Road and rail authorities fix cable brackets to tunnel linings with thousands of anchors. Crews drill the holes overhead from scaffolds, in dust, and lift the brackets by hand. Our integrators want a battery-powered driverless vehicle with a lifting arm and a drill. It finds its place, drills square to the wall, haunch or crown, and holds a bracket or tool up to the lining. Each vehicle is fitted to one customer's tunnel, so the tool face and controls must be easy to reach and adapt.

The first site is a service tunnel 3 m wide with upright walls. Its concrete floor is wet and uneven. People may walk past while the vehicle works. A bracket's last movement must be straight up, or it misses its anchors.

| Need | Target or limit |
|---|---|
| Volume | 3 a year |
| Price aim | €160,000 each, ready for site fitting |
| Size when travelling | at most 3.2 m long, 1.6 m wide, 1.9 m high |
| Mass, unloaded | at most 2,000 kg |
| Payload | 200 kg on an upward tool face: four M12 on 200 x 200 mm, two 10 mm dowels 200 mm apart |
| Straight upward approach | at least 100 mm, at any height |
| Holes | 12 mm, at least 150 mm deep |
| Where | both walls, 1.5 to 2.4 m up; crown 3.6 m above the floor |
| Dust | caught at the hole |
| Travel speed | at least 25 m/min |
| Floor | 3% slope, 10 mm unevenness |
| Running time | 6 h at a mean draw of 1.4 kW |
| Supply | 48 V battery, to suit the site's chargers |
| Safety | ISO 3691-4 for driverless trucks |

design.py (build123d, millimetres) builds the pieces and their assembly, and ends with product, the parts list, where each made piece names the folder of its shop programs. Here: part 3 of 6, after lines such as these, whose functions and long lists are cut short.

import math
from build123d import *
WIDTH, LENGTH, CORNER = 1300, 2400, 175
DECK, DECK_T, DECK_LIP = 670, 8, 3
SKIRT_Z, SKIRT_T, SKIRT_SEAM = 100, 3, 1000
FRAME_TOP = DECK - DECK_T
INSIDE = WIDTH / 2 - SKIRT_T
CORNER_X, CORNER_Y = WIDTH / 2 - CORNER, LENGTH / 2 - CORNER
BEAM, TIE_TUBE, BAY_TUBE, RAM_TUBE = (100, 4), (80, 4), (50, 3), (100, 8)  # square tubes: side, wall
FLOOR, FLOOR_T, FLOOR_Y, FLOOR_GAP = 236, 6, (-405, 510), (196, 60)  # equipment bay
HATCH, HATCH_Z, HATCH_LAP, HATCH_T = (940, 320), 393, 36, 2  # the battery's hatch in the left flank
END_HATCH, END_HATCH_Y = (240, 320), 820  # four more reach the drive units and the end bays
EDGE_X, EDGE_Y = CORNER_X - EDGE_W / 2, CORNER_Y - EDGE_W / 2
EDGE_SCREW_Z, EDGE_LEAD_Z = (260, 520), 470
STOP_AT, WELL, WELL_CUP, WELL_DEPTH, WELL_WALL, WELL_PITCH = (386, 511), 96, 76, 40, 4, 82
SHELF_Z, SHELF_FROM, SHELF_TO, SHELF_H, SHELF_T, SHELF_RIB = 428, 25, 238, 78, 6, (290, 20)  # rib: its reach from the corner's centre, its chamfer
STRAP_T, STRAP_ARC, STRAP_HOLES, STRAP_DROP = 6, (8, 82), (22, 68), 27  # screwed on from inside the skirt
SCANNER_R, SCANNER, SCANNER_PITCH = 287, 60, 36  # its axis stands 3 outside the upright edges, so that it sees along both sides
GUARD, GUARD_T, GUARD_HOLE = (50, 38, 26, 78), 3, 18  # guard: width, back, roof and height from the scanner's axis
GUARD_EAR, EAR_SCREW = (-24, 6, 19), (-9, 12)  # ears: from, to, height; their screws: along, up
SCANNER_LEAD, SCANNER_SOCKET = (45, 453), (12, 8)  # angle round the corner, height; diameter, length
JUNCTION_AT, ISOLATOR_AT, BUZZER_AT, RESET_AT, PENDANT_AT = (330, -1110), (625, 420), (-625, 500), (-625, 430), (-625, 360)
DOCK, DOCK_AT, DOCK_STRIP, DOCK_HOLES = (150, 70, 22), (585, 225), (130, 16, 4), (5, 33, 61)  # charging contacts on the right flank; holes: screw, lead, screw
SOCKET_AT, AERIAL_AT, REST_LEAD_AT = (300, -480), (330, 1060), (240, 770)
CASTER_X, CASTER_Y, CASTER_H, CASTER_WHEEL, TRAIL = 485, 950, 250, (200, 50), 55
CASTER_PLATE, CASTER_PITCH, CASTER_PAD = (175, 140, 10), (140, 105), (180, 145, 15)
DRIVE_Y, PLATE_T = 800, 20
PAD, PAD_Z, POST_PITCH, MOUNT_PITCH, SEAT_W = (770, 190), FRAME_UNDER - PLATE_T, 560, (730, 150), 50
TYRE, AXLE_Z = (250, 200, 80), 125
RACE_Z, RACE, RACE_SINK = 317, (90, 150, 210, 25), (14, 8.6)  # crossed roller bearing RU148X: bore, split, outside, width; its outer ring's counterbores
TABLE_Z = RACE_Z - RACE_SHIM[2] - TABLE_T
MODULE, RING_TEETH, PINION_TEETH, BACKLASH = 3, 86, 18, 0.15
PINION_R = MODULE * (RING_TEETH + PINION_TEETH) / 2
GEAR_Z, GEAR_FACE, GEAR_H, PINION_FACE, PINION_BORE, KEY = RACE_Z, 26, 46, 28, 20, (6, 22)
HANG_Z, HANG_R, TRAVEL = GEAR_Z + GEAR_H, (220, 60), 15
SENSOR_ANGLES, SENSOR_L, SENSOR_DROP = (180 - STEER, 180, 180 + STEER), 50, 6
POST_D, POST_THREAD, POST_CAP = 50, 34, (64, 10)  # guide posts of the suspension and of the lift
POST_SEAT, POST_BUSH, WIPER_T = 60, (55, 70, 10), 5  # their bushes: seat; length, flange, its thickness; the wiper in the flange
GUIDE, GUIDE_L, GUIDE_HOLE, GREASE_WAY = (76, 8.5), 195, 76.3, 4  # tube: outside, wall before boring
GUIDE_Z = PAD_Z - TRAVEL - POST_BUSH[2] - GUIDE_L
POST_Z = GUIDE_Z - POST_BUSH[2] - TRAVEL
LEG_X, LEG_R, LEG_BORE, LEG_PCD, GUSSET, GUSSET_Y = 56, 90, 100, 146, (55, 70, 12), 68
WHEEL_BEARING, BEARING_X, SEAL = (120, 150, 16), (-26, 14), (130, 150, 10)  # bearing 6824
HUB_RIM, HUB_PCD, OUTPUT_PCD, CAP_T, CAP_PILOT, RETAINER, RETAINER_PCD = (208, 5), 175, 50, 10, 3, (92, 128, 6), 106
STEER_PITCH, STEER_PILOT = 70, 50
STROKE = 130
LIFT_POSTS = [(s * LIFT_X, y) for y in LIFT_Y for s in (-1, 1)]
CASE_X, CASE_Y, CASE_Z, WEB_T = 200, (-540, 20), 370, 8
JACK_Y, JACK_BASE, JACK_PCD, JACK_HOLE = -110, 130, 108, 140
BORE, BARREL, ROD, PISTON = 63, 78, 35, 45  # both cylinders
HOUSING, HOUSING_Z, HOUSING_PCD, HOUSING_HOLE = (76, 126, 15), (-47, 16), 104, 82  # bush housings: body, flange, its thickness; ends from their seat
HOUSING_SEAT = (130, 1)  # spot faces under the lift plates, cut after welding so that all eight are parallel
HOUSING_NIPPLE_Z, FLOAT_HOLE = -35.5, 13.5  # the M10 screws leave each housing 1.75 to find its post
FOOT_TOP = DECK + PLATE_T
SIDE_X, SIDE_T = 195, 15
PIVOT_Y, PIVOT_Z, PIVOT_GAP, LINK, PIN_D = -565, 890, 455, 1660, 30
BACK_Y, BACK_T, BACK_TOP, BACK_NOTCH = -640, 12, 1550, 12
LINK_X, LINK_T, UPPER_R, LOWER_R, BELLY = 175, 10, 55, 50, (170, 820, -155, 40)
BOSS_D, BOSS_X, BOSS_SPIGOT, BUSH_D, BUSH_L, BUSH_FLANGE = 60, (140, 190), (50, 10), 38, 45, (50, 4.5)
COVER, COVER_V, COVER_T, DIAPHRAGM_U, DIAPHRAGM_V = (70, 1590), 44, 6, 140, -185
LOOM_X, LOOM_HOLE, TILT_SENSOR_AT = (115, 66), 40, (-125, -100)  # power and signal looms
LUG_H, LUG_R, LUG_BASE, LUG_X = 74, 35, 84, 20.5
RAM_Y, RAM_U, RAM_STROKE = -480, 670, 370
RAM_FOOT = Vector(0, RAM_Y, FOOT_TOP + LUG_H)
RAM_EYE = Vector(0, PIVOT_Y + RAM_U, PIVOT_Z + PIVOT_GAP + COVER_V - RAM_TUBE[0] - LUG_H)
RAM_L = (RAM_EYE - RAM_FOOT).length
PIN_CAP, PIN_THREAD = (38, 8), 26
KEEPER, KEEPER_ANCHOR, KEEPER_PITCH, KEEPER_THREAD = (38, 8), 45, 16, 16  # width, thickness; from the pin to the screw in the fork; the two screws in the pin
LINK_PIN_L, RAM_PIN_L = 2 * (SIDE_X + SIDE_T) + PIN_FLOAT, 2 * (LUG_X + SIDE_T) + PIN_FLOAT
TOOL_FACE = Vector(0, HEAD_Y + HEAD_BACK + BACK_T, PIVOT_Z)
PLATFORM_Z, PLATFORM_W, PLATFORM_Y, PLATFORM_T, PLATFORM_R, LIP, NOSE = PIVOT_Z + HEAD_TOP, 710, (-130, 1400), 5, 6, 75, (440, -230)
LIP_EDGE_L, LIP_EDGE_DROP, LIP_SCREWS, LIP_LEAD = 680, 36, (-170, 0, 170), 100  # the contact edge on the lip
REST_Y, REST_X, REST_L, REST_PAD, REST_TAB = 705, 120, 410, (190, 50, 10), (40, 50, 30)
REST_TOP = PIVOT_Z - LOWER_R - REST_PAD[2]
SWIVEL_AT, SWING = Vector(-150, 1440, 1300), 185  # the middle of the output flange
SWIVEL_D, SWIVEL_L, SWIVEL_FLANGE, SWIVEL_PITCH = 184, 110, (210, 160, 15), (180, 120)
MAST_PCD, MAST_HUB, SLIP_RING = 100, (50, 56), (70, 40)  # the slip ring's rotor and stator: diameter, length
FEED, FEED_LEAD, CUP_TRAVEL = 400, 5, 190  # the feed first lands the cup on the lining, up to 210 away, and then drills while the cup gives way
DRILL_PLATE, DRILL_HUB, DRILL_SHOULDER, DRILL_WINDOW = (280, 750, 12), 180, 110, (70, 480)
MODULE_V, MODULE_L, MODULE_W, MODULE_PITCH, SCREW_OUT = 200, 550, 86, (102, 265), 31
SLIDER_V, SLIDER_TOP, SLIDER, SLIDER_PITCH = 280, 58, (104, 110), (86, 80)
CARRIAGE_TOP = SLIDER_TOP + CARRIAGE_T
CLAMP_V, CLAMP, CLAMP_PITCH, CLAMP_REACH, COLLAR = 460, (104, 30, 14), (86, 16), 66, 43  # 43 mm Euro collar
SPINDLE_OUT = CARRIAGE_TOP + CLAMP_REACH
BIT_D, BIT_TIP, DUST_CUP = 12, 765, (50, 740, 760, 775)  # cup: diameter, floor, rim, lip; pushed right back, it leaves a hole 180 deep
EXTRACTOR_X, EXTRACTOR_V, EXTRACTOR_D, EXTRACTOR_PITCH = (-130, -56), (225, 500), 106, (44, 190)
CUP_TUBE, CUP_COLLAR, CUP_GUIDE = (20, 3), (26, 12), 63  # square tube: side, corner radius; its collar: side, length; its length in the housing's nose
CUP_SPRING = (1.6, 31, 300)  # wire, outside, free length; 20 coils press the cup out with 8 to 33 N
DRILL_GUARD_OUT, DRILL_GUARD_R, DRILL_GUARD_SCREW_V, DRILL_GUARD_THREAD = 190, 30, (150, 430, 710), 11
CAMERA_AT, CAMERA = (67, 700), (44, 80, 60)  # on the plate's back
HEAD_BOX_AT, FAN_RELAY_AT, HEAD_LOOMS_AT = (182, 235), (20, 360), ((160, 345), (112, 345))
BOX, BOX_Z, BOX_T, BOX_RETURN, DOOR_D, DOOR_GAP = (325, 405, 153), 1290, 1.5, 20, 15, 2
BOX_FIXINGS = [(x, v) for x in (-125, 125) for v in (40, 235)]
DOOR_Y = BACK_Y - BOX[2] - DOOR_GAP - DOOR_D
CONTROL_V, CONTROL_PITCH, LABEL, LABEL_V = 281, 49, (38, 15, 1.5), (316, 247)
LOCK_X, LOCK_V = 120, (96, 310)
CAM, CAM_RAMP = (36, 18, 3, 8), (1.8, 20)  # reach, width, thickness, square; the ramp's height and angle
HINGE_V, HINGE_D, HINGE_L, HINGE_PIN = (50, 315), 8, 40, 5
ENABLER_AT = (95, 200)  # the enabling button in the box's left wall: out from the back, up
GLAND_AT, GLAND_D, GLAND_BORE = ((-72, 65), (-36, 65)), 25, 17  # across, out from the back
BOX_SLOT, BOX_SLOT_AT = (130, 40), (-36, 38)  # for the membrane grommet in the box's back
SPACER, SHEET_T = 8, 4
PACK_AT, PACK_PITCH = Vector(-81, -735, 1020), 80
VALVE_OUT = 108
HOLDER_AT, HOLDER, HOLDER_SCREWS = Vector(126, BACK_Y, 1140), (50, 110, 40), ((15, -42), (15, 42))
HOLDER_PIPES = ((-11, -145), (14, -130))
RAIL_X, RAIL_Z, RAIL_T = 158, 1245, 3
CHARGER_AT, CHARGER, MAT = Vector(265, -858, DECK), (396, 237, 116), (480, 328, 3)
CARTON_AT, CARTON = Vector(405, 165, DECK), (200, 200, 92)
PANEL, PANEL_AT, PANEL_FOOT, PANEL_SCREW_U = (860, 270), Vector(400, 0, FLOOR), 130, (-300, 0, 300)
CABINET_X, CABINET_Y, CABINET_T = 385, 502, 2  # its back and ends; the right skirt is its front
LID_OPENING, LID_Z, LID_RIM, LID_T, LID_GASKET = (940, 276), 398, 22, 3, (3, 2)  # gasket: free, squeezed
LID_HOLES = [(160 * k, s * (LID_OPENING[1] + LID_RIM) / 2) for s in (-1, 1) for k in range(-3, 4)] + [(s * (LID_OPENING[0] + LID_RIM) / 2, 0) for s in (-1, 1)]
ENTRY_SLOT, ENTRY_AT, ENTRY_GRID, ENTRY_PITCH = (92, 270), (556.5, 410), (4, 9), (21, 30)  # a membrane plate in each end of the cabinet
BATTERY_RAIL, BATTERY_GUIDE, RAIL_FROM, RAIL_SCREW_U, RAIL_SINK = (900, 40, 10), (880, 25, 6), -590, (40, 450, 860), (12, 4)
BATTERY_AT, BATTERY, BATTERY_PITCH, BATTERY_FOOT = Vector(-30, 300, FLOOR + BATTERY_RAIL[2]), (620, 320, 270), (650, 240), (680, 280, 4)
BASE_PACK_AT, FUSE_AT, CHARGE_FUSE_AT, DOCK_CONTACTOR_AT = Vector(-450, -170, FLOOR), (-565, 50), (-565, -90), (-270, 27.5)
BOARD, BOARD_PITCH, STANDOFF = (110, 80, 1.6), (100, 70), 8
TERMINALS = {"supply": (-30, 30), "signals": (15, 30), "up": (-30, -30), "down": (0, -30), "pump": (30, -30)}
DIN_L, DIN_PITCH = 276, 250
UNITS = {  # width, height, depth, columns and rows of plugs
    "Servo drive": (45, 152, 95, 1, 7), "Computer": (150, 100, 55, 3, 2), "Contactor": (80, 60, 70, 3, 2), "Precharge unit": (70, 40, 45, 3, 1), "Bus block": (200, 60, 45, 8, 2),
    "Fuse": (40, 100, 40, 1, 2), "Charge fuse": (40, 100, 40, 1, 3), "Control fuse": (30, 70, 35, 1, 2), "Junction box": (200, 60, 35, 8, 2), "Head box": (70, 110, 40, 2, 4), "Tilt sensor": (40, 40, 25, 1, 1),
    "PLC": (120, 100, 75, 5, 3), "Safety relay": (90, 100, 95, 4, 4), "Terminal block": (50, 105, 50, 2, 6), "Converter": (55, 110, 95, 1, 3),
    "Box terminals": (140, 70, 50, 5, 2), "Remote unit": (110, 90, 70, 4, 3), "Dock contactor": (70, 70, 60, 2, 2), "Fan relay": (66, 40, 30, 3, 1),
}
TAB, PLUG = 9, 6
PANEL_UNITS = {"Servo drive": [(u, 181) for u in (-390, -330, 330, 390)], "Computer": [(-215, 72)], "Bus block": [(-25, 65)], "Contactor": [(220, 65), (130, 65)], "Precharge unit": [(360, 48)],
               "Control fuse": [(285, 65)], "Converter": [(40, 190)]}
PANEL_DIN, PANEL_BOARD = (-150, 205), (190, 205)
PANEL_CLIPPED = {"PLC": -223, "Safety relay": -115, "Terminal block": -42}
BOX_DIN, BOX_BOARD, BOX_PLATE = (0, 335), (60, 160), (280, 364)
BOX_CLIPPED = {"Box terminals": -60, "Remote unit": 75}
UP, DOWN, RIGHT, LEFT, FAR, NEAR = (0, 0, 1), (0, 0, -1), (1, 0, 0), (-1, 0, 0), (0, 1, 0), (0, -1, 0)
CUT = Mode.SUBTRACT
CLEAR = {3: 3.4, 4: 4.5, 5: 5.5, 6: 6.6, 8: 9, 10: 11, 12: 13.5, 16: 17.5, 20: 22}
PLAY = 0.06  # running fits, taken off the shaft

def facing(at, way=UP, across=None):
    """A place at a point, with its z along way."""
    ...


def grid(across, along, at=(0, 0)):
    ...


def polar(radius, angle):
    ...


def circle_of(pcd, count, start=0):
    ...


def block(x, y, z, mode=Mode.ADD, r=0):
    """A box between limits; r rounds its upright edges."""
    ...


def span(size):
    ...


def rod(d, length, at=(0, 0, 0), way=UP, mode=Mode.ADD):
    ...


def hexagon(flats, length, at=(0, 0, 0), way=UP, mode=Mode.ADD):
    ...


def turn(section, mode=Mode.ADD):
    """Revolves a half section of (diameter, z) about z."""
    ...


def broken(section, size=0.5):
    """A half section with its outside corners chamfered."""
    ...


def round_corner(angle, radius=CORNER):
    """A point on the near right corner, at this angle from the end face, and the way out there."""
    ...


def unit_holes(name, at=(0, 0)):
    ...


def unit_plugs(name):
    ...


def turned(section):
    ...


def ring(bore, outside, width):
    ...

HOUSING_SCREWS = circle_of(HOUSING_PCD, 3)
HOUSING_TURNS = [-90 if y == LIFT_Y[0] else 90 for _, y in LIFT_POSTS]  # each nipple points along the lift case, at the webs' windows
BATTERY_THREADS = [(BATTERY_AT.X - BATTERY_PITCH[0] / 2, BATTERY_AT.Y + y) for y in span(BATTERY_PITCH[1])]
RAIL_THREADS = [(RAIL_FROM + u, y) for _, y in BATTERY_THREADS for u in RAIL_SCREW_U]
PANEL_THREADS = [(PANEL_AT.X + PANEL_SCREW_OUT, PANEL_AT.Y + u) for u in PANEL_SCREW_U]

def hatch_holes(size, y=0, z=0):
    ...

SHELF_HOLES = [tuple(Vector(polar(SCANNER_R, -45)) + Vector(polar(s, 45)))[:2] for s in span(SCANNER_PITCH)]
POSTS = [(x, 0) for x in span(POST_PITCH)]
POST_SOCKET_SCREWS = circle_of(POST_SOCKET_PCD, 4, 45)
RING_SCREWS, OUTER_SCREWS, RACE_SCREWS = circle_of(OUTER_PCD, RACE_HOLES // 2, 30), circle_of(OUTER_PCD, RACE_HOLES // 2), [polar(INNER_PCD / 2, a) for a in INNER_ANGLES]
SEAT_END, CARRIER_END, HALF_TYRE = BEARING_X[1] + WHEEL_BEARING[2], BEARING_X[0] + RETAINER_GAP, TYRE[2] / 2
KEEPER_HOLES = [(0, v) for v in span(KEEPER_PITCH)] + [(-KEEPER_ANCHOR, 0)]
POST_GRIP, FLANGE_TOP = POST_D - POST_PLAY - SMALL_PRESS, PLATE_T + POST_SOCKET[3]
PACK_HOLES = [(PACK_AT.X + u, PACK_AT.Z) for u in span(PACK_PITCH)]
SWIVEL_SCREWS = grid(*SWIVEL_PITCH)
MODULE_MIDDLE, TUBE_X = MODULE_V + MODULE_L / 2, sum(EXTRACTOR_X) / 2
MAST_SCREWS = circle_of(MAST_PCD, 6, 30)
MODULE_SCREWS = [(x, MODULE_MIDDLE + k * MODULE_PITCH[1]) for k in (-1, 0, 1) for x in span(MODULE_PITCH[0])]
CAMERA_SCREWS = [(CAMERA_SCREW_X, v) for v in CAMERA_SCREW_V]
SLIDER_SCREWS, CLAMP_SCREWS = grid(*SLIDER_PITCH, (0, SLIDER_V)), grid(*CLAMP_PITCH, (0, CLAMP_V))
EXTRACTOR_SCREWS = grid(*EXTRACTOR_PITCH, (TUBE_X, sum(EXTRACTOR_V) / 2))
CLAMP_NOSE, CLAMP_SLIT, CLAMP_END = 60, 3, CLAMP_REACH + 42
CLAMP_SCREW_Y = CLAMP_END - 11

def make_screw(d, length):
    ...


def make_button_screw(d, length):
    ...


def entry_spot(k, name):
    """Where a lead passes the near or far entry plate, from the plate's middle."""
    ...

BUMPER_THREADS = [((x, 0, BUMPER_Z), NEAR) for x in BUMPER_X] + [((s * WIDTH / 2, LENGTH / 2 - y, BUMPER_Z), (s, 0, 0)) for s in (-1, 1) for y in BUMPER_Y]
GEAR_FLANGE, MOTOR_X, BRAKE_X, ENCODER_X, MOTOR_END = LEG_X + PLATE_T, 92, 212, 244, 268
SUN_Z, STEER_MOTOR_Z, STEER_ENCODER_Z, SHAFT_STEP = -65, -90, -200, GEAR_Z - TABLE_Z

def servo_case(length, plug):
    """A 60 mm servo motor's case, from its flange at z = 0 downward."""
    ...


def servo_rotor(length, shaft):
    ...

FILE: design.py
def make_servo_encoder(socket=True):
    with BuildPart() as encoder:
        block(span(56), span(56), (-28, 0), r=8)
        if socket:
            rod(12, 38, (0, 0, -14), RIGHT)
        rod(10.4, 22, way=DOWN, mode=CUT)
    return encoder.part


JACK_FLOOR, JACK_PORTS, JACK_PLUG_Z = 20, (60, 185), 32
JACK_L = DECK - CASE_Z - PLATE_T


def make_jack_barrel():
    top = JACK_FLOOR + PISTON + STROKE
    with BuildPart() as barrel:
        turn([(0, 0), (JACK_BASE, 0), (JACK_BASE, JACK_FLOOR), (BARREL, JACK_FLOOR), (BARREL, top), (BARREL + 8, top), (BARREL + 8, top + 50), (0, top + 50)])
        for z in JACK_PORTS:
            rod(22, 60, (0, 0, z), LEFT)
        rod(16, 55, (0, 0, JACK_PLUG_Z), FAR)  # the position transducer's socket
        turn([(0, JACK_FLOOR), (BORE, JACK_FLOOR), (BORE, top), (ROD + PLAY, top), (ROD + PLAY, top + 50), (0, top + 50)], CUT)
        for x, y in circle_of(JACK_PCD, 4, 45):
            rod(12, JACK_FLOOR, (x, y, 0), UP, CUT)
    return barrel.part


def make_jack_rod():
    with BuildPart() as ram:
        turn([(0, JACK_FLOOR), (BORE - PLAY, JACK_FLOOR), (BORE - PLAY, JACK_FLOOR + PISTON), (ROD, JACK_FLOOR + PISTON), (ROD, JACK_L), (0, JACK_L)])
        rod(16, 32, (0, 0, JACK_L), DOWN, CUT)
    return ram.part


RAM_FLOOR, EYE, EYE_BUSH = 85, (64, 2 * LUG_X - 1), 36
RAM_BLOCK, RAM_PORTS = (72, 102), ((88, 1), (114, 1), (70, -1))  # full end, pilot, rod end: across, and the way each points along the barrel
RAM_SENSORS = (-62, 14, 76)  # the face of their boss; the transducer's socket and the pressure sensor lie so far on each side; along the barrel
NIPPLE_THREAD = 8


def make_ram_barrel():
    top, (face, side, along) = RAM_FLOOR + PISTON + RAM_STROKE, RAM_SENSORS
    with BuildPart() as barrel:
        rod(*EYE, (-EYE[1] / 2, 0, 0), RIGHT)
        block(span(EYE[1]), span(50), (0, 62))
        turn([(0, 62), (BARREL, 62), (BARREL, top), (BARREL + 8, top), (BARREL + 8, top + 50), (0, top + 50)])
        block((30, 126), span(30), RAM_BLOCK, r=3)
        for x, way in RAM_PORTS:
            hexagon(19, 23, (x, 0, sum(RAM_BLOCK) / 2), (0, 0, way))
        rod(12, top - RAM_BLOCK[1] - 6, (44, 0, RAM_BLOCK[1]))
        block((30, 54), span(24), (top - 24, top), r=3)
        block((face, -20), span(54), (62, 90), r=3)
        rod(16, 12, (face, side, along), LEFT)
        rod(14, 14, (face, -side, along), RIGHT, CUT)
        turn([(0, RAM_FLOOR), (BORE, RAM_FLOOR), (BORE, top), (ROD + PLAY, top), (ROD + PLAY, top + 50), (0, top + 50)], CUT)
        rod(EYE_BUSH, EYE[1], (-EYE[1] / 2, 0, 0), RIGHT, CUT)
        rod(6, NIPPLE_THREAD, (0, EYE[0] / 2, 0), NEAR, CUT)
    return barrel.part


def make_ram_rod():
    with BuildPart() as ram:
        turn([(0, RAM_FLOOR), (BORE - PLAY, RAM_FLOOR), (BORE - PLAY, RAM_FLOOR + PISTON), (ROD, RAM_FLOOR + PISTON), (ROD, RAM_L - 20), (0, RAM_L - 20)])
        rod(*EYE, (-EYE[1] / 2, 0, RAM_L), RIGHT)
        rod(EYE_BUSH, EYE[1], (-EYE[1] / 2, 0, RAM_L), RIGHT, CUT)
        rod(6, NIPPLE_THREAD, (0, -EYE[0] / 2, RAM_L), FAR, CUT)
    return ram.part


# The arm's power pack: its parts have their origin in the middle of the centre block.
PACK_BACK, BANJO_X, COIL_Z, PLUG_X = BACK_Y - PACK_AT.Y, 51, 52, 34


def make_pack_block():
    with BuildPart() as centre:
        block(span(130), (-65, 55), span(70), r=14)
        block(span(110), (40, PACK_BACK), span(44))
        rod(26, 30, (-62, -45, 15), LEFT)
        rod(18, 22, (62, -45, 15), RIGHT)
        rod(16, 28, (62, -20, -22), RIGHT)
        rod(14, 22, (-60, 0, 35))
        for x in span(PACK_PITCH):
            rod(10, 22, (x, PACK_BACK, 0), NEAR, CUT)
    return centre.part


def make_pack_tank():
    with BuildPart() as tank:
        turn([(0, -285), (144, -285), (154, -280), (154, -172), (157, -171), (157, -167), (154, -166), (154, -88), (146, -76), (100, -76), (100, -35), (0, -35)])
        fillet(tank.edges().filter_by(GeomType.CIRCLE).sort_by(Axis.Z)[0], 6)
        rod(16, 75, (0, -78, -168))
        turn([(0, -281), (148, -277), (148, -90), (0, -80)], CUT)
    return tank.part


def make_pack_filler():
    return turned([(0, 0), (20, 0), (20, 8), (28, 8), (28, 20), (22, 24), (0, 24)])


def make_pack_motor():
    with BuildPart() as motor:
        rod(104, 100, (0, 0, 35))
        rod(34, 52, (-28, -58, 74))
        rod(22, 16, (0, 48, 90), FAR)
    return motor.part


def make_pack_motor_cap():
    with BuildPart() as cap:
        block(span(102), span(102), (135, 184), r=14)
        fillet(cap.faces().sort_by(Axis.Z)[-1].edges(), 5)
        for x, z in grid(76, 32, (0, 159)):
            rod(8, 3, (x * 0.9, -50, z), NEAR)
    return cap.part


def make_terminal_boot():
    return turned([(0, 0), (24, 0), (22, 16), (12, 22), (0, 22)])


def make_port_block():
    with BuildPart() as ports:
        block(span(80), (-135, -65), (-45, 2), r=2)
        block(span(42), (-132, -90), (2, 24), r=2)
        for x in span(56):
            rod(10, 6, (x, -135, -30), FAR, CUT)
    return ports.part


def make_valve_body():
    """Three positions, ISO 4401 size 03."""
    with BuildPart() as valve:
        block(span(52), (-VALVE_OUT - 24, -VALVE_OUT + 22), (24, 74), r=4)
    return valve.part


def make_valve_coil():
    return turned(broken([(0, 26), (36, 26), (36, 68), (0, 68)], 2))


def make_coil_nut():
    return turned([(0, 68), (27, 68), (27, 92), (22, 96), (9, 96), (9, 106), (0, 106)])


def make_valve_plug():
    with BuildPart() as plug:
        block(span(30), span(26), (0, 28), r=4)
        fillet(plug.faces().sort_by(Axis.Z)[-1].edges(), 3)
    return plug.part


def make_banjo():
    """A banjo bolt along x, its ferrule pointing down."""
    with BuildPart() as banjo:
        rod(23, 17, (0, 0, 0), RIGHT)
        hexagon(19, 7, (17, 0, 0), RIGHT)
        rod(11, 24, (BANJO_X - 40, 0, 0), DOWN)
        rod(17, 36, (BANJO_X - 40, 0, -20), DOWN)
    return banjo.part


def make_hose_coupling():
    return turned([(12, -20), (17, -20), (17, -4), (14, -3), (14, 3), (17, 4), (17, 20), (12, 20)])


HOLDER_PORTS, FERRULE_END = (42, -12), -88


def make_holding_valve():
    """Origin on the column, z outward. Two elbows with ferrules point left; two pipes go down and through the column."""
    width, height, depth = HOLDER
    with BuildPart() as valve:
        block(span(width), span(height), (0, depth), r=2)
        for v in HOLDER_PORTS:
            hexagon(19, 8, (-6, v, depth))
            rod(15, 26, (-6, v, depth))
            rod(12, 44, (0, v, depth + 17), LEFT)
            rod(17, 46, (FERRULE_END, v, depth + 17), RIGHT)
        for u, v in HOLDER_PIPES:
            hexagon(17, 16, (u, -height / 2, 26), NEAR)
            with BuildLine(Plane.YZ.offset(u)) as run:
                FilletPolyline((-height / 2, 26), (v, 26), (v, -BACK_T - 12), radius=18)
            with BuildSketch(Plane((u, -height / 2, 26), RIGHT, NEAR)):
                Circle(6.5)
            sweep(path=run.line)
        for u, v in HOLDER_SCREWS:
            rod(CLEAR[6], depth, (u, v, 0), UP, CUT)
    return valve.part


def make_knob():
    return turned([(0, -30), (6, -30), (6, 0), (12, 0), (12, 4), (21, 6), (21, 13), (17, 15), (0, 15)])


# The lift's power pack lies along y; its parts have their origin under the centre block.
BASE_PORTS, BASE_PORT_X, BASE_SENSOR = (214, 250), 125, (98, 25, 175)


def make_base_pack_block():
    with BuildPart() as centre:
        block(span(120), span(60), (0, 150), r=4)
        block(span(70), span(50), (150, 180), r=2)
        block((60, 115), span(50), (80, 150))  # the counterbalance valve and its riser
        block((80, 115), span(50), (150, 266), r=2)
        for z in BASE_PORTS:
            rod(20, 10, (BASE_PORT_X, 0, z), LEFT)
        rod(14, 14, BASE_SENSOR, NEAR, CUT)
        for x in span(PACK_PITCH):
            rod(10, 20, (x, 0, 0), UP, CUT)
    return centre.part


def make_base_pack_valve():
    with BuildPart() as valve:
        block(span(52), span(46), (180, 228), r=4)
        rod(36, 150, (-75, 0, 206), RIGHT)
        for x in span(2 * PLUG_X + 24):
            block((x - 14, x + 14), span(26), (215, 250), r=3)
    return valve.part


def make_base_pack_tank():
    with BuildPart() as tank:
        block(span(170), (-210, -30), (6, 166), r=10)
        rod(36, 22, (-45, -160, 166))
        block(span(164), (-207, -33), (9, 163), CUT, r=7)
    return tank.part


def make_base_pack_motor():
    with BuildPart() as motor:
        rod(114, 165, (0, 30, 85), FAR)
        rod(40, 60, (0, 80, 158), FAR)
    return motor.part


BATTERY_DATA = (-125, 160)

def make_battery():
    length, width, height = BATTERY
    with BuildPart() as battery:
        block(span(length), span(width), (0, height - 20), r=8)
        block(span(length + 4), span(width + 4), (height - 20, height), r=10)
        block(span(BATTERY_FOOT[0]), span(BATTERY_FOOT[1]), (0, BATTERY_FOOT[2]), r=6)
        for y in (-80, 0, 80):
            rod(26, 14, (-length / 2, y, 200), LEFT)
        rod(16, 14, (-length / 2, *BATTERY_DATA), LEFT)
        block((-length / 2 - 50, -length / 2), span(150), (100, 116), r=6)  # the handle
        block((-length / 2 - 36, -length / 2), span(122), (100, 116), CUT)
        for x, y in grid(*BATTERY_PITCH):
            rod(CLEAR[6], BATTERY_FOOT[2], (x, y, 0), UP, CUT)
    return battery.part


def plugs(name):
    width, height, depth, columns, rows = UNITS[name]
    for u, v in unit_plugs(name):
        block((u - 8, u + 8), (v - 6, v + 6), (depth, depth + PLUG))


def make_unit(name):
    """An electrical unit with two screw tabs, and its plugs on the front."""
    width, height, depth = UNITS[name][:3]
    with BuildPart() as unit:
        block(span(width), span(height), (0, depth), r=2)
        block(span(20), span(height + 2 * TAB + 4), (0, 3), r=3)
        plugs(name)
        for u, v in unit_holes(name):
            rod(CLEAR[4], 3, (u, v, 0), UP, CUT)
    return unit.part


def make_clipped_unit(name):
    """An electrical unit whose foot clips behind the flanges of a 35 mm rail, EN 60715."""
    width, height, depth = UNITS[name][:3]
    with BuildPart() as unit:
        block(span(width), span(height), (4, depth), r=2)
        block(span(width), span(35.1), (6.45, 7.5), CUT)
        block(span(width), span(33.9), (4, 6.45), CUT)
        plugs(name)
    return unit.part


def make_din_rail():
    with BuildPart() as rail:
        block(span(DIN_L), span(27), (0, 7.5))
        block(span(DIN_L), span(35), (6.5, 7.5))
        block(span(DIN_L), span(25), (1, 7.5), CUT)
        for u in span(DIN_PITCH):
            rod(CLEAR[4], 1, (u, 0, 0), UP, CUT)
    return rail.part


def make_board_spacer():
    with BuildPart() as spacer:
        hexagon(5.5, STANDOFF)
        rod(3, 5, way=DOWN)
        rod(3, 6, (0, 0, STANDOFF), DOWN, CUT)
    return spacer.part


def make_hinge_pin():
    with BuildPart() as half:
        rod(HINGE_D, HINGE_L / 2)
        rod(HINGE_PIN, HINGE_L - 4)
        block((1, HINGE_D / 2), (0, 16), (0, HINGE_L / 2))
    return half.part


def make_hinge_socket():
    with BuildPart() as half:
        rod(HINGE_D, HINGE_L / 2, (0, 0, HINGE_L / 2))
        block((1, HINGE_D / 2), (-16, 0), (HINGE_L / 2, HINGE_L))
        rod(HINGE_PIN + PLAY, HINGE_L / 2, (0, 0, HINGE_L / 2), UP, CUT)
    return half.part


CAM_Z = -DOOR_D - DOOR_GAP - BOX_T


def make_lock_case():
    with BuildPart() as case:
        block(span(28), span(32), (0, 5), r=5)
        rod(22, 16, way=DOWN)
        turn([(0, -16), (12 + PLAY, -16), (12 + PLAY, 0), (17, 0), (17, 5), (0, 5)], CUT)
    return case.part


def make_lock_insert():
    with BuildPart() as insert:
        turn([(0, CAM_Z), (12, CAM_Z), (12, 0), (16, 0), (16, 3), (0, 3)])
        block(span(CAM[3]), span(CAM[3]), (CAM_Z - CAM[2] + 0.2, CAM_Z))
        block(span(3), span(12), (1, 3), CUT)
        rod(6, 12, (0, 0, CAM_Z - CAM[2]), UP, CUT)
    return insert.part


def make_lock_cam():
    """Its ramped edge draws the door onto the gasket."""
    reach, width, thickness, square = CAM
    with BuildPart() as cam:
        with BuildSketch() as outline:
            SlotCenterPoint(((reach - width / 2) / 2, 0), (0, 0), width)
        extrude(amount=thickness - CAM_RAMP[0])
        extrude(outline.sketch.moved(Pos(0, 0, thickness - CAM_RAMP[0])), amount=CAM_RAMP[0], taper=90 - CAM_RAMP[1])
        rod(width - 2, thickness)
        block(span(square + 0.2), span(square + 0.2), (0, thickness), CUT)
    return cam.part


# The swivel's parts have their origin in the middle of its output flange, with z out of it and y upward.
SWIVEL_PLUG, SLIP_RING_SOCKETS = (-76, -122, -50), {"power": -16, "fan": 0, "signals": 15}


def make_swivel_case():
    width, height, thickness = SWIVEL_FLANGE
    with BuildPart() as case:
        block(span(width), span(height), (-SWIVEL_L, thickness - SWIVEL_L), r=12)
        rod(SWIVEL_D, SWIVEL_L - 6, (0, 0, -SWIVEL_L))
        block(span(120), (-152, -70), (-85, -15), r=6)  # the worm
        block((60, 175), (-152, -92), (-80, -20), r=6)  # the motor with its drive
        rod(16, 16, SWIVEL_PLUG, RIGHT)
        rod(*SLIP_RING, (0, 0, -SWIVEL_L), DOWN)
        rod(130 + PLAY, 66, way=DOWN, mode=CUT)
        for x, y in SWIVEL_SCREWS:
            rod(CLEAR[10], thickness, (x, y, -SWIVEL_L), UP, CUT)
    return case.part


def make_swivel_output():
    with BuildPart() as output:
        rod(130, 65.8, way=DOWN)
        rod(MAST_HUB[0], DRILL_PLATE[2] + MAST_HUB[1])
        for x, y in MAST_SCREWS:
            rod(8, 20, (x, y, 0), DOWN, CUT)
    return output.part


# The mast's parts have their origin on the swivel's axis, in the drill plate's face; z runs toward the bit.
FEED_MOTOR_L, SLIDER_FROM = 110, SLIDER_V - SLIDER[1] / 2
MODULE_H, SLIT = 44, (34, 40)


def make_module_body():
    """Closed all round: the slider's wings come out through two slits, whose sealing lips aren't drawn"""
    top, way = MODULE_V + MODULE_L, (SLIDER_FROM, SLIDER_FROM + SLIDER[1] + FEED)
    with BuildPart() as body:
        block(span(MODULE_W), (0, MODULE_H), (MODULE_V, top))
        block(span(MODULE_PITCH[0] + 14), (0, 8), (MODULE_V, top))
        block(span(60), (0, 61), (MODULE_V, MODULE_V + 20))
        block(span(60), (12, MODULE_H - 2), way, CUT)
        block(span(MODULE_W), SLIT, way, CUT)
        rod(16 + PLAY, MODULE_L - 10, (0, SCREW_OUT, MODULE_V), UP, CUT)
        for x, z in MODULE_SCREWS:
            rod(CLEAR[6], 8, (x, 0, z), FAR, CUT)
    return body.part


def make_module_slider():
    length = (SLIDER_FROM, SLIDER_FROM + SLIDER[1])
    with BuildPart() as slider:
        block(span(SLIDER[0]), (SLIT[0] + PLAY, SLIDER_TOP), length)
        block(span(MODULE_W + 1), (SLIT[1] - PLAY, MODULE_H + 0.5), length, CUT)
        block(span(60 - PLAY), (12 + PLAY, MODULE_H - 2 - PLAY), length)
        rod(16 + PLAY, SLIDER[1], (0, SCREW_OUT, SLIDER_FROM), UP, CUT)
        for x, z in SLIDER_SCREWS:
            rod(6, 12.5, (x, SLIDER_TOP, z), NEAR, CUT)
    return slider.part


def make_ball_screw():
    return turned([(0, 15), (16, 15), (16, MODULE_L - 10.2), (0, MODULE_L - 10.2)])


def make_feed_stator():
    return servo_case(FEED_MOTOR_L, -40)


def make_feed_rotor():
    return servo_rotor(FEED_MOTOR_L, 15)


# The spindle's parts have their origin in the middle of the clamp.
SPINDLE_L, CHUCK_TOP, SPINDLE_SOCKET = 220, 85, (22, 10)


def make_spindle_case():
    low = -CLAMP[1] / 2
    with BuildPart() as case:
        turn([(0, low - SPINDLE_L), (70, low - SPINDLE_L), (84, low - SPINDLE_L + 10), (84, low - 90), (90, low - 85), (90, low - 20), (64, low), (COLLAR, low), (COLLAR, 17), (0, 17)])
        rod(*SPINDLE_SOCKET, (0, 0, low - SPINDLE_L), DOWN)
        turn([(0, low - 200), (45, low - 200), (45, low - 100), (20 + PLAY, low - 100), (20 + PLAY, 17), (0, 17)], CUT)
    return case.part


def make_spindle_rotor():
    low = -CLAMP[1] / 2
    return turned([(0, low - 199.8), (44, low - 199.8), (44, low - 100.2), (20, low - 100.2), (20, 19), (40, 21), (40, 65), (26, CHUCK_TOP), (10, CHUCK_TOP), (10, 64), (9.2, 63), (9.2, 59), (10, 58), (10, 45), (0, 45)])


def make_drill_bit():
    tip = BIT_TIP - CLAMP_V
    with BuildPart() as bit:
        turn([(0, 45), (10, 45), (10, 57), (9, 58), (9, 64), (10, 65), (10, CHUCK_TOP + 20), (BIT_D, CHUCK_TOP + 24), (BIT_D, tip - 3), (0, tip)])
        for x in span(BIT_D):  # straight flutes
            rod(6, tip, (x, 0, CHUCK_TOP + 30), UP, CUT)
    return bit.part


def make_camera():
    """Lens and range finder look toward the lining through a glass, from behind the drill plate."""
    (width, length, depth), (x, v), back = CAMERA, CAMERA_AT, -DRILL_PLATE[2]
    with BuildPart() as camera:
        block((x - width / 2, x + width / 2), (back - depth, back), (v - length / 2, v + length / 2), r=5)
        rod(36, 8, (x, back - depth + 21, v + length / 2))
        rod(14, 8, (x, back - 11, v + length / 2))
        for u, z in CAMERA_SCREWS:
            rod(6, 12, (u, back, z), NEAR, CUT)
    return camera.part


COLLAR_V = EXTRACTOR_V[1] - CUP_GUIDE - CUP_COLLAR[1]
EXTRACTOR_SOCKET = (TUBE_X, CARRIAGE_TOP + 35, EXTRACTOR_V[0] - 10)


def square_bar(side, v, mode=Mode.ADD, r=CUP_TUBE[1]):
    """On the axis of the dust cup's tube."""
    block((TUBE_X - side / 2, TUBE_X + side / 2), (SPINDLE_OUT - side / 2, SPINDLE_OUT + side / 2), v, mode, r)


def make_extractor():
    """Fan, filter and bin round a sleeve in which the dust cup's tube slides; the tube's collar stops at both ends of it."""
    (left, right), (start, end), top, wall = EXTRACTOR_X, EXTRACTOR_V, CARRIAGE_TOP + EXTRACTOR_D, 2
    pocket = (COLLAR_V - CUP_TRAVEL, COLLAR_V + CUP_COLLAR[1])
    with BuildPart() as extractor:
        block(EXTRACTOR_X, (CARRIAGE_TOP, top), EXTRACTOR_V, r=6)
        block((left + wall, right - wall), (CARRIAGE_TOP + 14, top - wall), (start + wall, end - wall), CUT, r=4)
        square_bar(CUP_COLLAR[0] + 6, EXTRACTOR_V)
        square_bar(CUP_COLLAR[0] + 0.2, pocket, CUT)
        square_bar(CUP_TUBE[0] + 0.2, (pocket[1], end), CUT)
        rod(16, CUP_COLLAR[0], (TUBE_X, SPINDLE_OUT, pocket[0] + 12), NEAR, CUT)  # from the sleeve to the bin
        rod(16, 10, EXTRACTOR_SOCKET)
        for k in range(5):  # the fan's outlet
            block((left + 12, right - 12), (top - wall, top), (start + 15 + 8 * k, start + 19 + 8 * k), CUT)
        for x, z in EXTRACTOR_SCREWS:  # brass inserts
            rod(6, 12, (x, CARRIAGE_TOP, z), FAR, CUT)
    return extractor.part


def make_dust_cup():
    """The bit runs through the cup; a hollow arm and a square tube lead the dust to the extractor."""
    (d, floor, rim, _), side, wall = DUST_CUP, CUP_TUBE[0], 2
    with BuildPart() as cup:
        square_bar(side, (COLLAR_V, floor))
        square_bar(CUP_COLLAR[0], (COLLAR_V, COLLAR_V + CUP_COLLAR[1]))
        rod(CUP_SPRING[1] + 3, rim - floor, (TUBE_X, SPINDLE_OUT, floor))
        block((TUBE_X, 0), (SPINDLE_OUT - side / 2, SPINDLE_OUT + side / 2), (floor, rim))
        rod(d, rim - floor, (0, SPINDLE_OUT, floor))
        square_bar(side - 2 * wall, (COLLAR_V, rim - wall), CUT, r=1)
        block((TUBE_X, 0), (SPINDLE_OUT - side / 2 + wall, SPINDLE_OUT + side / 2 - wall), (floor + wall, rim - wall), CUT)
        rod(d - 2 * wall, rim - floor, (0, SPINDLE_OUT, floor + wall), UP, CUT)
        rod(BIT_D + 4, wall, (0, SPINDLE_OUT, floor), UP, CUT)
    return cup.part


def make_cup_spring():
    wire, outside, _ = CUP_SPRING
    return ring(outside - 2 * wire, outside, DUST_CUP[1] - EXTRACTOR_V[1])


def make_dust_lip():
    d, _, rim, lip = DUST_CUP
    return turned([(d - 4, rim), (d, rim), (d + 8, lip), (d + 4, lip)])


CHARGER_LEAD = (-CHARGER[0] / 2 + 24, 74)


def make_charger():
    width, depth, height = CHARGER
    with BuildPart() as case:
        block(span(width), span(depth), (0, height), r=2)
        block(span(width), (-depth / 2, 1 - depth / 2), (height - 8, height - 7), CUT)  # the lid's seam
        for x in (-130, 122):  # bail handles and their screws
            block((x - 4, x + 4), (-depth / 2 - 8, -depth / 2), (16, 84), r=3)
            for z in (12, 88):
                rod(9, 4, (x, -depth / 2, z), NEAR)
        rod(26, 8, (CHARGER_LEAD[0], -depth / 2, CHARGER_LEAD[1]), NEAR)
        for x, z in grid(30, 30, (-168, 30)):
            rod(5, 2, (x, -depth / 2, z), NEAR)
        for x, d in ((-19, 5), (-7, 8)):  # its lamp and its button
            rod(d, 3, (x, -depth / 2, 35), NEAR)
    return case.part


def make_mat():
    with BuildPart() as mat:
        block(span(MAT[0]), span(MAT[1]), (0, MAT[2]), r=25)
    return mat.part


def make_carton():
    width, depth, height = CARTON
    with BuildPart() as carton:
        block(span(width), span(depth), (0, height))
        block(span(width - 6), span(depth - 6), (3, height), CUT)
        with Locations(Pos(width / 2 - 3, 0, height - 2) * Rot(0, -28, 0)):
            Box(62, depth, 3, align=(Align.MIN, Align.CENTER, Align.MIN))
        with Locations(Pos(15, depth / 2 - 3, height - 2) * Rot(8, 0, 0)):
            Box(width - 40, 70, 3, align=(Align.CENTER, Align.MIN, Align.MIN))
    return carton.part


# ================================================================ places
def each(frames, *places):
    return [frame * place for frame in frames for place in places]


def spots(points, z=0, way=UP):
    return [facing((x, y, z), way) for x, y in points]


def copies(piece, places):
    return [place * piece for place in places]


def pair(x, y, z, thickness):
    """Two upright plates, x from the middle to their inner faces."""
    return [facing((-x - thickness, y, z), RIGHT), facing((x, y, z), RIGHT)]


def outward(x, y, z):
    return [facing((s * x, y, z), (s, 0, 0)) for s in (-1, 1)]


SIDES = ("near", "far")
HERE = Location()
ENDS = [HERE, Rot(0, 0, 180)]
FRONT = facing((0, -LENGTH / 2, 0), NEAR)
FLANKS = [facing((WIDTH / 2, 0, 0), RIGHT), facing((-WIDTH / 2, 0, 0), LEFT, NEAR)]
SKIRTS = [facing((INSIDE, 0, 0), RIGHT), facing((-WIDTH / 2, 0, 0), RIGHT)]
EDGES = each(ENDS, FRONT * Pos(-EDGE_X, 0), FRONT * Pos(EDGE_X, 0), FLANKS[0] * Pos(-EDGE_Y, 0), FLANKS[1] * Pos(EDGE_Y, 0))
WELLS = each(ENDS, FRONT * Pos(STOP_AT))
SHELVES = each(ENDS, Pos(CORNER_X, -CORNER_Y, SHELF_Z))
GUARDS = each(SHELVES, Rot(0, 0, -45) * Pos(SCANNER_R, 0))
JUNCTIONS = each(ENDS, facing((*JUNCTION_AT, FRAME_TOP - FLOOR_T), DOWN))
HATCHES = [FLANKS[1] * Pos(0, HATCH_Z), *each(FLANKS, *spots([(y, HATCH_Z) for y in span(2 * END_HATCH_Y)]))]
HATCH_SIZES = [HATCH] + 4 * [END_HATCH]
LID, DOCK_FRAME = FLANKS[0] * Pos(0, LID_Z), FLANKS[0] * Pos(DOCK_AT)
ENTRY_PLATES = [facing((ENTRY_AT[0], s * (CABINET_Y - CABINET_T), ENTRY_AT[1]), (0, -s, 0), (s, 0, 0)) for s in (-1, 1)]
CASTERS = spots(grid(2 * CASTER_X, 2 * CASTER_Y))
DRIVES = each(ENDS, Pos(0, -DRIVE_Y))
AXLES = each(DRIVES, facing((0, 0, AXLE_Z), RIGHT))
STEERS = each(DRIVES, Pos(-PINION_R, 0, TABLE_Z))
PINIONS = each(STEERS, Rot(0, 0, 180 / PINION_TEETH))
SPRING_POSTS = each(DRIVES, *each(ENDS[::-1], Pos(POSTS[1])))
POST_SOCKETS = each(SPRING_POSTS, Pos(0, 0, PAD_Z)) + spots(LIFT_POSTS, DECK)
HOUSINGS = [Pos(x, y, z + HOUSING_SEAT[1]) * Rot(0, 0, angle) for z in (FRAME_TOP - PLATE_T, CASE_Z) for (x, y), angle in zip(LIFT_POSTS, HOUSING_TURNS)]
GUIDE_BUSHES, LIFT_BUSHES = each(SPRING_POSTS, Pos(0, 0, GUIDE_Z + GUIDE_L), facing((0, 0, GUIDE_Z), DOWN)), each(HOUSINGS, Pos(0, 0, HOUSING_Z[1]))
WIPERS = each(GUIDE_BUSHES + LIFT_BUSHES, Pos(0, 0, POST_BUSH[2] - WIPER_T)) + each(HOUSINGS, facing((0, 0, HOUSING_Z[0] + WIPER_T), DOWN))
HOUSING_WASHERS = each(HOUSINGS, *spots(HOUSING_SCREWS, -HOUSING[2], DOWN))
JACK = Pos(0, JACK_Y, CASE_Z + PLATE_T)
PANEL_FACE = facing(PANEL_AT, RIGHT)
BACK = facing((0, BACK_Y, 0), NEAR)
BOX_FRAME = Pos(0, BACK_Y, BOX_Z)
BOX_FACE = facing((0, BACK_Y - BOX_T - SPACER - SHEET_T, BOX_Z), NEAR)
DOOR = facing((0, DOOR_Y, BOX_Z), NEAR)
HINGE_AT = Vector(-BOX[0] / 2 - HINGE_D / 2, BACK_Y - BOX[2] + 2 * BOX_T, BOX_Z)
LOCKS = each([DOOR], *spots([(LOCK_X, v) for v in LOCK_V]))
GLANDS = [facing((x, BACK_Y - out, BOX_Z), DOWN) * Rot(0, 0, 30) for x, out in GLAND_AT]
PACK, BASE_PACK, HOLDER_FRAME = Pos(PACK_AT), Pos(BASE_PACK_AT), facing(HOLDER_AT, NEAR)
LOWER, UPPER = Pos(0, PIVOT_Y, PIVOT_Z), Pos(0, PIVOT_Y, PIVOT_Z + PIVOT_GAP)
PIVOTS = each([LOWER, UPPER], HERE, Pos(0, LINK))
RAM_WAY = (RAM_EYE - RAM_FOOT).normalized()
RAM = facing(RAM_FOOT, RAM_WAY)
KEEPERS = each(PIVOTS, facing((SIDE_X + SIDE_T, 0, 0), RIGHT)) + [facing(at + Vector(LUG_X + SIDE_T, 0), RIGHT) * Rot(0, 0, angle) for at, angle in ((RAM_FOOT, 90), (RAM_EYE, -90))]
PINS = each(KEEPERS[:4], Pos(0, 0, -LINK_PIN_L)) + each(KEEPERS[4:], Pos(0, 0, -RAM_PIN_L))
NIPPLES = (each(PIVOTS, facing((0, 0, -BOSS_D / 2), DOWN)) + each([RAM], facing((0, EYE[0] / 2, 0), FAR), facing((0, -EYE[0] / 2, RAM_L), NEAR))
           + each(SPRING_POSTS, facing((HANG_R[1], 0, HANG_Z + PLATE_T / 2), RIGHT)) + each(HOUSINGS, facing((-HOUSING[0] / 2, 0, HOUSING_NIPPLE_Z), LEFT)))
PRESSURE_SENSORS = [BASE_PACK * facing(BASE_SENSOR, FAR), RAM * facing((RAM_SENSORS[0], -RAM_SENSORS[1], RAM_SENSORS[2]), LEFT)]
DIAPHRAGM = UPPER * facing((0, DIAPHRAGM_U + COVER_T, 0), NEAR)
HEAD_PLATE = facing(TOOL_FACE, NEAR)
LIP_FRAME = facing((0, PLATFORM_Y[1], PLATFORM_Z - LIP_EDGE_DROP), FAR)
SWIVEL = facing(SWIVEL_AT, FAR, LEFT)
FEED_FRAME = facing(SWIVEL_AT + Vector(0, DRILL_PLATE[2]), DOWN, LEFT)
FEED_MOTOR = FEED_FRAME * Pos(0, SCREW_OUT, MODULE_V) * Rot(0, 0, 180)
SPINDLE = FEED_FRAME * Pos(0, SPINDLE_OUT, CLAMP_V)
CUP_SPRING_ENDS = [FEED_FRAME * Pos(TUBE_X, SPINDLE_OUT, v) for v in (EXTRACTOR_V[1], DUST_CUP[1])]
REST_SWITCH = Vector(LINK_X + LINK_T / 2, REST_Y + BAY_TUBE[0] / 2 + REST_TAB[2], REST_TOP - 30)
ISOLATOR, BUZZER, RESET, PENDANT = (facing((-WIDTH / 2, *at), LEFT) for at in (ISOLATOR_AT, BUZZER_AT, RESET_AT, PENDANT_AT))
BOARDS = [PANEL_FACE * Pos(PANEL_BOARD), BOX_FACE * Pos(BOX_BOARD)]
RAILS = [PANEL_FACE * Pos(PANEL_DIN), BOX_FACE * Pos(BOX_DIN)]
SCREWED = {name: each([PANEL_FACE], *spots(at)) for name, at in PANEL_UNITS.items()}
SCREWED |= {"Fuse": [Pos(*FUSE_AT, FLOOR)], "Charge fuse": [Pos(*CHARGE_FUSE_AT, FLOOR)], "Junction box": JUNCTIONS, "Tilt sensor": [DIAPHRAGM * Pos(*TILT_SENSOR_AT, COVER_T)],
            "Dock contactor": [Pos(*DOCK_CONTACTOR_AT, FLOOR)]}
SCREWED |= {name: [facing(TOOL_FACE + Vector(x, 0, z), FAR, LEFT)] for name, (x, z) in (("Head box", HEAD_BOX_AT), ("Fan relay", FAN_RELAY_AT))}
CLIPPED = {name: [PANEL_FACE * Pos(u, PANEL_DIN[1])] for name, u in PANEL_CLIPPED.items()} | {name: [BOX_FACE * Pos(u, BOX_DIN[1])] for name, u in BOX_CLIPPED.items()}


def behind(places, sheet):
    """The other face of a sheet, looking the other way."""
    return each(places, facing((0, 0, -sheet), DOWN))


def tab_screws(name, frames):
    return each(frames, *spots(unit_holes(name), 3))


def on_corner(angle, z, radius, way):
    point, out = round_corner(angle, radius)
    return facing(point + Vector(0, 0, z), out * way)


# Screws: name: (standard, d, length, places); each place is under the head, with z out of the work.
# All are set with medium threadlocker, but for those of the hatches; the socket screws from M8 up are class 10.9.
SCREWS = {
    "Edge screw": ("ISO7380", 5, 10, behind(each(EDGES, *spots([(0, z) for z in EDGE_SCREW_Z])), SKIRT_T)),
    "Low edge screw": ("ISO7380", 5, 10, behind(each(ENDS, *[Pos(0, -LENGTH / 2) * facing(*thread) for thread in BUMPER_THREADS]), SKIRT_T)),
    "Well screw": ("ISO7380", 3, 8, each(WELLS, *spots(grid(WELL_PITCH, WELL_PITCH), 4))),
    "Shelf screw": ("ISO7380", 6, 10, each(ENDS, *[on_corner(a, SHELF_Z - STRAP_DROP, CORNER - SKIRT_T - 0.08, -1) for a in STRAP_HOLES])),
    "Scanner screw": ("ISO4762", 5, 16, each(SHELVES, *spots(SHELF_HOLES, -SHELF_T, DOWN))),
    "Ear screw": ("ISO7380", 3, 8, each(GUARDS, *[facing((EAR_SCREW[0], s * (SCANNER / 2 + GUARD_T), EAR_SCREW[1]), (0, s, 0)) for s in (-1, 1)])),
    "Hatch screw": ("ISO7380", 5, 12, [at * spot for at, size in zip(HATCHES, HATCH_SIZES) for spot in spots(hatch_holes(size), HATCH_T)]),
    "Lid screw": ("ISO7380", 5, 16, each([LID], *spots(LID_HOLES, LID_GASKET[1] + LID_T))),
    "Dock screw": ("ISO7380", 5, 10, behind(each([DOCK_FRAME], *spots([(u, 0) for u in DOCK_HOLES[::2]])), SKIRT_T)),
    "Caster screw": ("ISO4762", 12, 25, each(CASTERS, *spots(grid(*CASTER_PITCH), CASTER_H - CASTER_PLATE[2], DOWN))),
    "Mount screw": ("ISO4762", 12, 40, each(DRIVES, *spots(grid(*MOUNT_PITCH), PAD_Z, DOWN))),
    "Post screw": ("ISO4762", 12, 30, each(POST_SOCKETS, *spots(POST_SOCKET_SCREWS, FLANGE_TOP))),
    "Housing screw": ("ISO4762", 10, 35, each(HOUSING_WASHERS, Pos(0, 0, 2))),
    "Post cap screw": ("ISO4762", 16, 40, behind(each(SPRING_POSTS, Pos(0, 0, POST_Z)), POST_CAP[1])),
    "Ring screw": ("ISO4762", 8, 35, each(DRIVES, *spots(RING_SCREWS, HANG_Z + PLATE_T))),
    "Outer race screw": ("ISO4762", 8, 30, each(DRIVES, *spots(OUTER_SCREWS, RACE_Z + RACE_SINK[1], DOWN))),
    "Race screw": ("ISO4762", 8, 40, each(DRIVES, *spots(RACE_SCREWS, TABLE_Z, DOWN))),
    "Steering screw": ("ISO4762", 6, 25, each(STEERS, *spots(grid(STEER_PITCH, STEER_PITCH), -12, DOWN))),
    "Pinion screw": ("ISO4762", 8, 16, each(STEERS, Pos(0, 0, SHAFT_STEP + PINION_FACE + 2))),
    "Carrier screw": ("ISO4762", 10, 50, each(AXLES, *spots(circle_of(LEG_PCD, 4, 45), MOTOR_X))),
    "Retainer screw": ("ISO7380", 5, 12, each(AXLES, *spots(circle_of(RETAINER_PCD, 4), BEARING_X[0] - RETAINER[2], DOWN))),
    "Hub screw": ("ISO4762", 8, 25, each(AXLES, *spots(circle_of(HUB_PCD, 6) + circle_of(OUTPUT_PCD, 6), -HALF_TYRE - CAP_T, DOWN))),
    "Jack screw": ("ISO4762", 12, 40, each([JACK], *spots(circle_of(JACK_PCD, 4, 45), -PLATE_T, DOWN))),
    "Foot screw": ("ISO4762", 16, 40, spots([(0, JACK_Y)], FOOT_TOP)),
    "Pin screw": ("ISO4762", 12, 30, behind(PINS, PIN_CAP[1])),
    "Keeper screw": ("ISO4762", 8, 20, each(KEEPERS, *spots(KEEPER_HOLES, KEEPER[1]))),
    "Battery rail screw": ("ISO7380", 5, 12, spots(RAIL_THREADS, BATTERY_AT.Z - RAIL_SINK[1])),
    "Battery screw": ("ISO4762", 6, 20, spots(BATTERY_THREADS, BATTERY_AT.Z + BATTERY_FOOT[2])),
    "Panel screw": ("ISO4762", 6, 10, spots(PANEL_THREADS, FLOOR + SHEET_T)),
    "Base pack screw": ("ISO4762", 10, 20, each([BASE_PACK], *spots([(x, 0) for x in span(PACK_PITCH)], -FLOOR_T, DOWN))),
    "Pack screw": ("ISO4762", 10, 30, each([BACK], *spots(PACK_HOLES, -BACK_T, DOWN))),
    "Valve screw": ("ISO4762", 6, 50, each([HOLDER_FRAME], *spots(HOLDER_SCREWS, HOLDER[2]))),
    "Rail screw": ("ISO4762", 6, 20, each([BACK], *spots([(x, RAIL_Z) for x in span(2 * RAIL_X)], SPACER + RAIL_T))),
    "Box screw": ("ISO4762", 6, 20, each([BOX_FACE], *spots(BOX_FIXINGS))),
    "Cam screw": ("ISO7380", 6, 10, behind(LOCKS, CAM[2] - CAM_Z)),
    "Panel unit screw": ("ISO4762", 4, 8, [p for name in PANEL_UNITS for p in tab_screws(name, SCREWED[name])]),

    "Unit screw": ("ISO4762", 4, 8, [p for name in ("Fuse", "Charge fuse", "Junction box", "Tilt sensor", "Head box", "Fan relay", "Dock contactor") for p in tab_screws(name, SCREWED[name])]),
    "DIN screw": ("ISO7380", 4, 6, each(RAILS, *spots([(u, 0) for u in span(DIN_PITCH)], 1))),
    "Board screw": ("ISO4762", 3, 6, each(BOARDS, *spots(grid(*BOARD_PITCH), STANDOFF + BOARD[2]))),
    "Lip edge screw": ("ISO7380", 5, 12, [facing((x, PLATFORM_Y[1] - PLATFORM_T, PLATFORM_Z - LIP_EDGE_DROP), NEAR) for x in LIP_SCREWS]),
    "Swivel screw": ("ISO4762", 10, 30, each([SWIVEL], *spots(SWIVEL_SCREWS, SWIVEL_FLANGE[2] - SWIVEL_L))),
    "Drill plate screw": ("ISO4762", 8, 25, each([FEED_FRAME], *[facing((x, 0, z), FAR) for x, z in MAST_SCREWS])),
    "Module screw": ("ISO4762", 6, 18, each([FEED_FRAME], *[facing((x, 8, z), FAR) for x, z in MODULE_SCREWS])),
    "Slider screw": ("ISO4762", 6, 20, each([FEED_FRAME], *[facing((x, CARRIAGE_TOP, z), FAR) for x, z in SLIDER_SCREWS])),
    "Carriage screw": ("ISO4762", 6, 25, each([FEED_FRAME], *[facing((x, CARRIAGE_TOP + CLAMP[2], z), FAR) for x, z in CLAMP_SCREWS])),
    "Extractor screw": ("ISO4762", 6, 20, each([FEED_FRAME], *[facing((x, SLIDER_TOP, z), NEAR) for x, z in EXTRACTOR_SCREWS])),
    "Clamp screw": ("ISO4762", 8, 50, [SPINDLE * facing((CLAMP_NOSE / 2, CLAMP_SCREW_Y - CLAMP_REACH, 0), RIGHT)]),
    "Camera screw": ("ISO4762", 6, 20, each([FEED_FRAME], *[facing((x, 0, z), FAR) for x, z in CAMERA_SCREWS])),
    "Guard screw": ("ISO7380", 5, 10, each([FEED_FRAME], *[at for v in DRILL_GUARD_SCREW_V for at in outward(DRILL_PLATE[0] / 2 + BOX_T, -DRILL_PLATE[2] / 2, v)])),
}


def screws(name):
    standard, d, length, places = SCREWS[name]
    return copies((make_screw if standard == "ISO4762" else make_button_screw)(d, length), places)


STEER_SWITCHES = each(DRIVES, *spots([polar(PINION_R, a) for a in SENSOR_ANGLES], HANG_Z - SENSOR_DROP))
SWITCHES = STEER_SWITCHES + [facing(REST_SWITCH + Vector(0, 0, 37), DOWN)]
SWITCH_NUTS = each(STEER_SWITCHES, Pos(0, 0, PLATE_T + SENSOR_DROP)) + [facing(REST_SWITCH, DOWN)]
STOPS = each(WELLS, Pos(0, 0, WELL_WALL - WELL_DEPTH))
PILOT, SELECTOR, TOGGLE = each([DOOR], *spots([(k * CONTROL_PITCH, CONTROL_V) for k in (-1, 0, 1)]))
ENABLER = BOX_FRAME * facing((-BOX[0] / 2, -ENABLER_AT[0], ENABLER_AT[1]), LEFT)
SOCKET, AERIAL = spots([SOCKET_AT, AERIAL_AT], DECK)
COILS = [PACK * facing((0, -VALVE_OUT, COIL_Z), way) for way in (LEFT, RIGHT)]
BANJOS = each([PACK * Pos(0, -VALVE_OUT - 7, -16)], Rot(0, 0, 180) * Pos(40, 0), Pos(40, 0))
SCANNER_GROMMETS = each(ENDS, on_corner(*SCANNER_LEAD, CORNER, 1))
BOX_GROMMET = facing((BOX_SLOT_AT[0], BACK_Y - BOX_T, BOX_Z + BOX_SLOT_AT[1]), NEAR)
HOSE_DIP = Vector(-92, -850, 762), Vector(20, -822, 805)
COUPLING = facing((HOSE_DIP[0] + HOSE_DIP[1]) / 2, HOSE_DIP[1] - HOSE_DIP[0])
CHARGER_FRAME = Pos(CHARGER_AT + Vector(0, 0, MAT[2]))


# ================================================================ cables and hoses
SLACK = "slack"


def cable(d, finish, *way, bend=3.6):
    """A run through corners, each rounded to bend x d; a body's name says what the points after it are fixed to, and SLACK that the run bows freely toward them."""
    points = []
    for item in way:
        if isinstance(item, str):
            body = item
        else:
            points.append((body, Vector(item)))
    legs = [b - a for (_, a), (_, b) in zip(points, points[1:])]
    need = [0, *(bend * d * math.tan(math.radians(u.get_angle(v)) / 2) for u, v in zip(legs, legs[1:])), 0]
    fit = [min(1, leg.length / max(a + b, 1e-9)) for leg, a, b in zip(legs, need, need[1:])]
    through = [(*points[0], legs[0])]
    for k in range(1, len(legs)):
        (body, corner), cut = points[k], need[k] * min(fit[k - 1], fit[k])
        through += [(body, corner - legs[k - 1].normalized() * cut, legs[k - 1]), (body, corner + legs[k].normalized() * cut, legs[k])]
    through.append((*points[-1], legs[-1]))
    kept = [p for p, q in zip(through, through[1:]) if (p[1] - q[1]).length > 3 and p[0] != SLACK] + through[-1:]
    return {"d": d, "finish": finish, "through": [[body, [round(v, 2) for v in at], [round(v, 4) for v in heading.normalized()]] for body, at, heading in kept]}


def point(frame, *at):
    return (frame * Pos(*at)).position


def plug(name, index, copy=0, out=0):
    """The mouth of a unit's plug, or a point straight out from it."""
    return point((SCREWED | CLIPPED)[name][copy], *unit_plugs(name)[index], UNITS[name][2] + PLUG + out)


def terminal(name, copy, out=0):
    return point(BOARDS[copy], *TERMINALS[name], STANDOFF + BOARD[2] + out)


def lane(at, x):
    """From a plug on the panel straight out to a lane in front of it."""
    return [at, Vector(x, at.Y, at.Z)]


def patch(d, finish, a, b, x=535):
    return cable(d, finish, "chassis", *lane(a, x), *lane(b, x)[::-1])


def box_patch(d, a, b, depth):
    y = BACK_Y - depth
    return cable(d, SIGNAL, "column", a, (a.X, y, a.Z), (b.X, y, b.Z), b)


def turned_for(k, *points):
    return [point(ENDS[k], *p) for p in points]


def to_junction(k, index, level=565):
    mouth = plug("Junction box", index, k)
    return [Vector(mouth.X, mouth.Y, level), mouth]


RED, POWER, SIGNAL, MOTOR, HOSE = "#c0281e plastic", "black rubber", "#3a3c40 plastic", "#e06a10 plastic", "black rubber"


STO, CAN_OUT, CAN_IN, SUPPLY, ENCODER, PHASES, LOGIC = range(7)  # a servo drive's plugs


def entry(k, name):
    u, v = entry_spot(k, name)
    return ENTRY_AT[0] + u, ENTRY_AT[1] + v
